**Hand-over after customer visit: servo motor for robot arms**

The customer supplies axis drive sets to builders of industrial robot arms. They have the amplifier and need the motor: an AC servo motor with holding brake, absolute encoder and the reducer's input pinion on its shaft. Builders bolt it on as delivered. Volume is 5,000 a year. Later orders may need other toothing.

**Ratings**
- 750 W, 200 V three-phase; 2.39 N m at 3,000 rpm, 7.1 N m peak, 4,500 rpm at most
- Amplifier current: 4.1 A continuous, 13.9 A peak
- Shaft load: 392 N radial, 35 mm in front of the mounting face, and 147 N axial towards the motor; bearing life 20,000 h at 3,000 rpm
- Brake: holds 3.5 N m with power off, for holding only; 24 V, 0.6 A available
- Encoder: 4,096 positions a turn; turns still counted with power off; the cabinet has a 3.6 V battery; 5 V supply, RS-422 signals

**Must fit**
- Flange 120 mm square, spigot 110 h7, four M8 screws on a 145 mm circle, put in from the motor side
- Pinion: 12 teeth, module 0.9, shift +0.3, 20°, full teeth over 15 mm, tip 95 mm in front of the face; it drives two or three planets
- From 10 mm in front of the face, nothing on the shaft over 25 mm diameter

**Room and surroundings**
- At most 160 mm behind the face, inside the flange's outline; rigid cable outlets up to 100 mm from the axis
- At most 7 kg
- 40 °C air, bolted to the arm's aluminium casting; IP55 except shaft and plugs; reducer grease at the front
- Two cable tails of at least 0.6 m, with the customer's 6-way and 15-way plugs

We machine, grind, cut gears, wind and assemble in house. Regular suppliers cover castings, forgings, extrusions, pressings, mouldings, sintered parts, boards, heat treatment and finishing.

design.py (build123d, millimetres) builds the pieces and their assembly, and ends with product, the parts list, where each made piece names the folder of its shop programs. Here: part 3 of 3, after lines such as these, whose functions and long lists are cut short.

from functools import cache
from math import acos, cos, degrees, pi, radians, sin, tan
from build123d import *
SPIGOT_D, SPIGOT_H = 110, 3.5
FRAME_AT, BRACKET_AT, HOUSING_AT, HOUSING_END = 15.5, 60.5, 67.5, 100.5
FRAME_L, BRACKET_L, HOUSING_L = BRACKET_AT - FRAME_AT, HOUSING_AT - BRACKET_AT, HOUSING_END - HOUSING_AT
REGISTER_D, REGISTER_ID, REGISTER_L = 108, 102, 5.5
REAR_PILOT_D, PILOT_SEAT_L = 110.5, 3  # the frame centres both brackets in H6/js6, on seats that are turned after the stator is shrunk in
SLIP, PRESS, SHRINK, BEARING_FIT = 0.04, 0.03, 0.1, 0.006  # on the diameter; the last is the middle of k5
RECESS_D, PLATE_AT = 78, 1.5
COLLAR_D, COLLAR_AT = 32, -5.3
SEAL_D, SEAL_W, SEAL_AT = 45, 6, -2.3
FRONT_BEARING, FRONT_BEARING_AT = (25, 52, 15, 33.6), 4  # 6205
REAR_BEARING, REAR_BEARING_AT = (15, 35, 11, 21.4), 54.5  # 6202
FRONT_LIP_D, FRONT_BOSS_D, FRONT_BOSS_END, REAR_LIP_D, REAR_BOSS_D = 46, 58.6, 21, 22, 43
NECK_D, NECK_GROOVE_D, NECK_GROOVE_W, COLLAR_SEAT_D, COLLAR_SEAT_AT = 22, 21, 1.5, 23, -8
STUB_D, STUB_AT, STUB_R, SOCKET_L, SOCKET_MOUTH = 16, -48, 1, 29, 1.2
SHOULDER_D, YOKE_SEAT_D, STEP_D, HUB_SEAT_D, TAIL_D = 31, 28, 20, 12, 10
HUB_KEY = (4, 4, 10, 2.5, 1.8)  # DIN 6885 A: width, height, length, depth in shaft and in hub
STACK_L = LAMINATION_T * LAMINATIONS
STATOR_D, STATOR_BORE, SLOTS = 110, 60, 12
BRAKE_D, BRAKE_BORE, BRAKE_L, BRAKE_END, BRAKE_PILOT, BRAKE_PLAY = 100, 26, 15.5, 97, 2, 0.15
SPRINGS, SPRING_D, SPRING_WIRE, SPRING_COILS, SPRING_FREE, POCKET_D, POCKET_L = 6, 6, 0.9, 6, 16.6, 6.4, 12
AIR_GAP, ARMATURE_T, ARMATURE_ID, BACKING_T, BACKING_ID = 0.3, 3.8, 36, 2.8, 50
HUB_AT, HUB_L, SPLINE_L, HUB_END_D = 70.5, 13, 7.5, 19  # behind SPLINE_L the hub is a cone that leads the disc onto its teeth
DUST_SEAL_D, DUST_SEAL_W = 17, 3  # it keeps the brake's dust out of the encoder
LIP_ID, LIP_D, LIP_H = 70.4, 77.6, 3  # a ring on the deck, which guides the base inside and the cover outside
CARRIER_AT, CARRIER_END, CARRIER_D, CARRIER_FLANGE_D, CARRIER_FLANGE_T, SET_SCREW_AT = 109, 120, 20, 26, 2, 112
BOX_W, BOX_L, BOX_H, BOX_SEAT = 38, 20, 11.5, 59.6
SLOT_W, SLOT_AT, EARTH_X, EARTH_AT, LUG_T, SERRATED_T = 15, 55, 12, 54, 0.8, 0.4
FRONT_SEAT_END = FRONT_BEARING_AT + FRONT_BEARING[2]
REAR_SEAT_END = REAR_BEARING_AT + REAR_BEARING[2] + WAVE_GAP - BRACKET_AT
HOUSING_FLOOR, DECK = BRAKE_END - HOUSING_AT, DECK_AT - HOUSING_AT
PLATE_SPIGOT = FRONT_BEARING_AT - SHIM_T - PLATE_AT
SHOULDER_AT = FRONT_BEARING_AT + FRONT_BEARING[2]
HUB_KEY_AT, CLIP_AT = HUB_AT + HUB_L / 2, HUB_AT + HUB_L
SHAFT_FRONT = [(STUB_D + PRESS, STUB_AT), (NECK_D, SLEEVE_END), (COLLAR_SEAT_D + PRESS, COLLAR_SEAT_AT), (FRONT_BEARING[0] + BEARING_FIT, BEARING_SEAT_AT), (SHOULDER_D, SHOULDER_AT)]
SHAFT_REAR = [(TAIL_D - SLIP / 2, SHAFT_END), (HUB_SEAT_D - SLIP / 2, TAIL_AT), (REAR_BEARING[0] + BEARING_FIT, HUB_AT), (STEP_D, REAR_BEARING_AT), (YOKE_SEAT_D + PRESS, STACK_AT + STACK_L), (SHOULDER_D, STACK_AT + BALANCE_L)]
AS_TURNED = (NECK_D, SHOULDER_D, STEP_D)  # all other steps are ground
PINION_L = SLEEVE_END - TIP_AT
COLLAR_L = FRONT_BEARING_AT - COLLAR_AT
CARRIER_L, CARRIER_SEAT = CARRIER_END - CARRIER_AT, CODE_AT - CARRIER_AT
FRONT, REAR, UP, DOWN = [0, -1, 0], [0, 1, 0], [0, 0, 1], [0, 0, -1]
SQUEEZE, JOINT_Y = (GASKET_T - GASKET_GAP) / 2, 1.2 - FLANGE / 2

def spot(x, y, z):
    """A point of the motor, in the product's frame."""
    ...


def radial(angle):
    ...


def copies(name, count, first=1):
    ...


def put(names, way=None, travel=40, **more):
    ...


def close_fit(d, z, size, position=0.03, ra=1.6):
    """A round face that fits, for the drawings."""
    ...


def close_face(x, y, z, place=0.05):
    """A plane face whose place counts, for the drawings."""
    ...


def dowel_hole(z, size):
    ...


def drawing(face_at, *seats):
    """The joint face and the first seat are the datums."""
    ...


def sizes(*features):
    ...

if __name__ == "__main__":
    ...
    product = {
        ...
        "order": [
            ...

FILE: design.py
            {"group": "brake in its housing", "steps": [
                put("Brake housing-1"),
                put("Dust seal-1", FRONT, 40),
                {"group": "brake", "steps": [
                    put("Brake magnet body-1"),
                    put("Brake coil-1", FRONT, 20),
                    put("Brake lead tube-1", FRONT, 20),
                    put(copies("Brake spring", SPRINGS), FRONT, 20),
                    put("Brake armature-1", FRONT, 20),
                    put(copies("Brake spacer", 3), FRONT, 20),
                    {"group": "lined disc", "steps": [put("Brake disc-1"), put("Brake lining-1", FRONT, 10), put("Brake lining-2", REAR, 10)]},
                    put("@lined disc", FRONT, 20),
                    put("Brake plate-1", FRONT, 20),
                    put(copies("Brake plate screw, thread lock", 3), FRONT, 30)]},  # a mandrel centres the disc, and the springs then hold it there
                put("@brake", FRONT, 40),
                put(copies("Brake screw, thread lock", 3), REAR, 30)]},
            # The coil's leads go through the window first, and are drawn out as their tube follows. The coil has no current; the shaft is turned until the teeth enter
            put("@brake in its housing", REAR, 60),
            put(copies("Tie bolt", 4), REAR, 110),
            {"group": "encoder base", "steps": [
                put("Encoder base-1"),
                put("Encoder LED-1", FRONT, 10),
                put("Encoder lens-1", REAR, 15),
                put("Encoder grating-1", REAR, 10)]},  # set to the base's bore within 0.01, under a microscope
            put("@encoder base", REAR, 30),
            put(copies("Base screw, thread lock", 2), REAR, 30),  # tightened while a cone on the shaft's tail centres the base within 0.02
            {"group": "code wheel", "steps": [
                put("Encoder hub-1"),
                put("Encoder code disc-1", REAR, 10),  # its tracks are centred within 0.01 on a mandrel, under a microscope
                put("Turn magnet-1", REAR, 10)]},
            put("@code wheel", REAR, 20),  # down onto a plastic feeler of 0.5 on the grating; thrust on the shaft only widens this gap
            put("Encoder set screw, thread lock-1", radial(90), 30),
            {"group": "encoder board", "steps": [put("Encoder board-1"), put("Board header-1", REAR, 10), put("Photodiode array-1", FRONT, 10)]},
            put("@encoder board", REAR, 20),
            put(copies("Board screw, thread lock", 3), REAR, 30),
            put("Cover gasket-1", REAR, 30),
            # At the final test, direct current pulls the rotor onto phase U, and the controller stores that reading as the commutation zero
            put("Board plug-1", REAR, 15),  # on the loop of its cores, with the cover held aside
            {"group": "cover with its cable", "steps": [
                put("Encoder cover-1"),
                put("Cable bush-1", UP, 25),
                put("Outlet plate-1", UP, 25),
                put(copies("Outlet screw, thread lock", 4), UP, 25),
                put("Cable tie-1", in_place="tied")]},
            put("@cover with its cable", REAR, 40),
            put(copies("Cover screw, thread lock", 4), REAR, 50),
            put("Earth lug-1", UP, 10),
            put("Earth washer-1", UP, 10),
            put("Earth screw-1", UP, 15),
            put("Lead box gasket-1", UP, 10),
            put("Lead box-1", UP, 15),
            put(copies("Lead box earth washer", 2), UP, 15),
            put(copies("Lead box screw, thread lock", 2), UP, 25),
            put("Cable gland-1", UP, 15),
            put(["Power plug-1", "Encoder plug-1"], UP, 20),
        ],
        "tolerances": {
            "Front bracket": drawing(0, close_fit(SPIGOT_D, -1, "h7"), close_fit(FRONT_BEARING[1], FRONT_SEAT_END - 5, [-0.021, 0.009], 0.02, 0.8),  # K7
                                     *[close_fit(REGISTER_D, FRAME_AT + z, "js6") for z in (1, REGISTER_L - 1)],
                                     close_face(0, -RECESS_D / 2 + 1, PLATE_AT, 0.03), close_face(0, -FRONT_LIP_D / 2 - 1.5, FRONT_SEAT_END, 0.03),
                                     close_face(0, JOINT_Y, FRAME_AT), dowel_hole(FRAME_AT - 2, "H7")),
            "Stator frame": drawing(0, close_fit(REGISTER_D, 3, "H6", 0.04), close_fit(REAR_PILOT_D, FRAME_L - PILOT_SEAT_L / 2, "H6"), close_fit(STATOR_D, FRAME_L / 2, [-0.035, 0], 0.04),
                                    close_face(0, JOINT_Y, FRAME_L), close_face(-EARTH_X, BOX_SEAT, EARTH_AT - FRAME_AT), dowel_hole(2, "H11"), dowel_hole(FRAME_L - 2, "H11")),
            "Rear bracket": drawing(0, close_fit(REAR_PILOT_D, -1, "js6"), close_fit(REAR_BEARING[1], 3, "H6", 0.02, 0.8), close_fit(REGISTER_D - SLIP, BRACKET_L + 1, "h7"),
                                    close_face(0, JOINT_Y, BRACKET_L), close_face(0, -REAR_BEARING[1] / 2 + 2, REAR_SEAT_END), close_face(EARTH_X, BOX_SEAT, BRACKET_L - 1.5), dowel_hole(BRACKET_L / 2, "H7")),
            "Brake housing": drawing(0, close_fit(REGISTER_D, 3, "H7"), close_fit(DUST_SEAL_D, HOUSING_FLOOR + 1.5, "H8"), close_fit(LIP_ID, DECK + 1, "H8", 0.05), dowel_hole(2, "H11")),
            "Seal plate": sizes(close_fit(FRONT_BEARING[1] - SLIP, 1, "h7"), close_fit(SEAL_D, 0, "H8"), close_face(0, -SEAL_D / 2 - 1.5, PLATE_SPIGOT, 0.03)),
            "Shaft": sizes(*[close_fit(d, z + way * 3, "js5", 0.015, 0.4) for steps, way in ((SHAFT_FRONT, 1), (SHAFT_REAR, -1)) for d, z in steps if d not in AS_TURNED],
                           close_face(0, -STEP_D / 2 + 1, REAR_BEARING_AT), close_face(0, -SHOULDER_D / 2 + 1, SHOULDER_AT),
                           *[close_face(side * HUB_KEY[0] / 2, HUB_SEAT_D / 2 - 1.5, HUB_KEY_AT, 0.02) for side in (-1, 1)]),
            "Rotor yoke": sizes(close_fit(YOKE_SEAT_D, STACK_L / 2, "JS7")),
            "Shaft collar": sizes(close_fit(COLLAR_SEAT_D, COLLAR_L / 2, "JS6", 0.01, 0.4), close_fit(COLLAR_D, COLLAR_L / 2, "h8", 0.02, 0.4)),
            "Pinion": sizes(close_fit(STUB_D, PINION_L - 5, "JS6", 0.01, 0.4)),
            "Brake hub": sizes(close_fit(HUB_SEAT_D, HUB_L / 2, "H7"), *[close_face(side * HUB_KEY[0] / 2, HUB_SEAT_D / 2 + 1, HUB_L / 2, 0.02) for side in (-1, 1)]),
            "Brake magnet body": sizes(close_fit(BRAKE_D - BRAKE_PLAY, BRAKE_L - 1.5, "h8")),
            "Encoder hub": sizes(close_fit(TAIL_D, CARRIER_L / 2, "H7", 0.05, 0.8), close_face(0, -CARRIER_FLANGE_D / 2 + 2, CARRIER_SEAT, 0.03)),
            "together": [["Pinion", "Shaft"]],
        },
        "show": [{"move": {"brake release": AIR_GAP}, "seconds": 0.4}, {"move": {"shaft": 1080}, "seconds": 3}, {"move": {"shaft": 360}, "seconds": 2.2},
                 {"move": {"brake release": 0}, "seconds": 0.4}],
        "carries": [{"on": ["Pinion-1"], "newtons": 147, "way": REAR}],
        "spec": {"grams": 6200, "volts": 200, "watts": 750, "ip": 55, "rpm": 3000,
                 "mates": [["Front bracket-1", "PCD 145"]],
                 "loads": [{"on": "Pinion-1", "newtons": 392, "way": [0, 0, -1], "at": spot(0, 0, -35)}, {"joint": "shaft", "newton_metres": 7.1}]},
    }
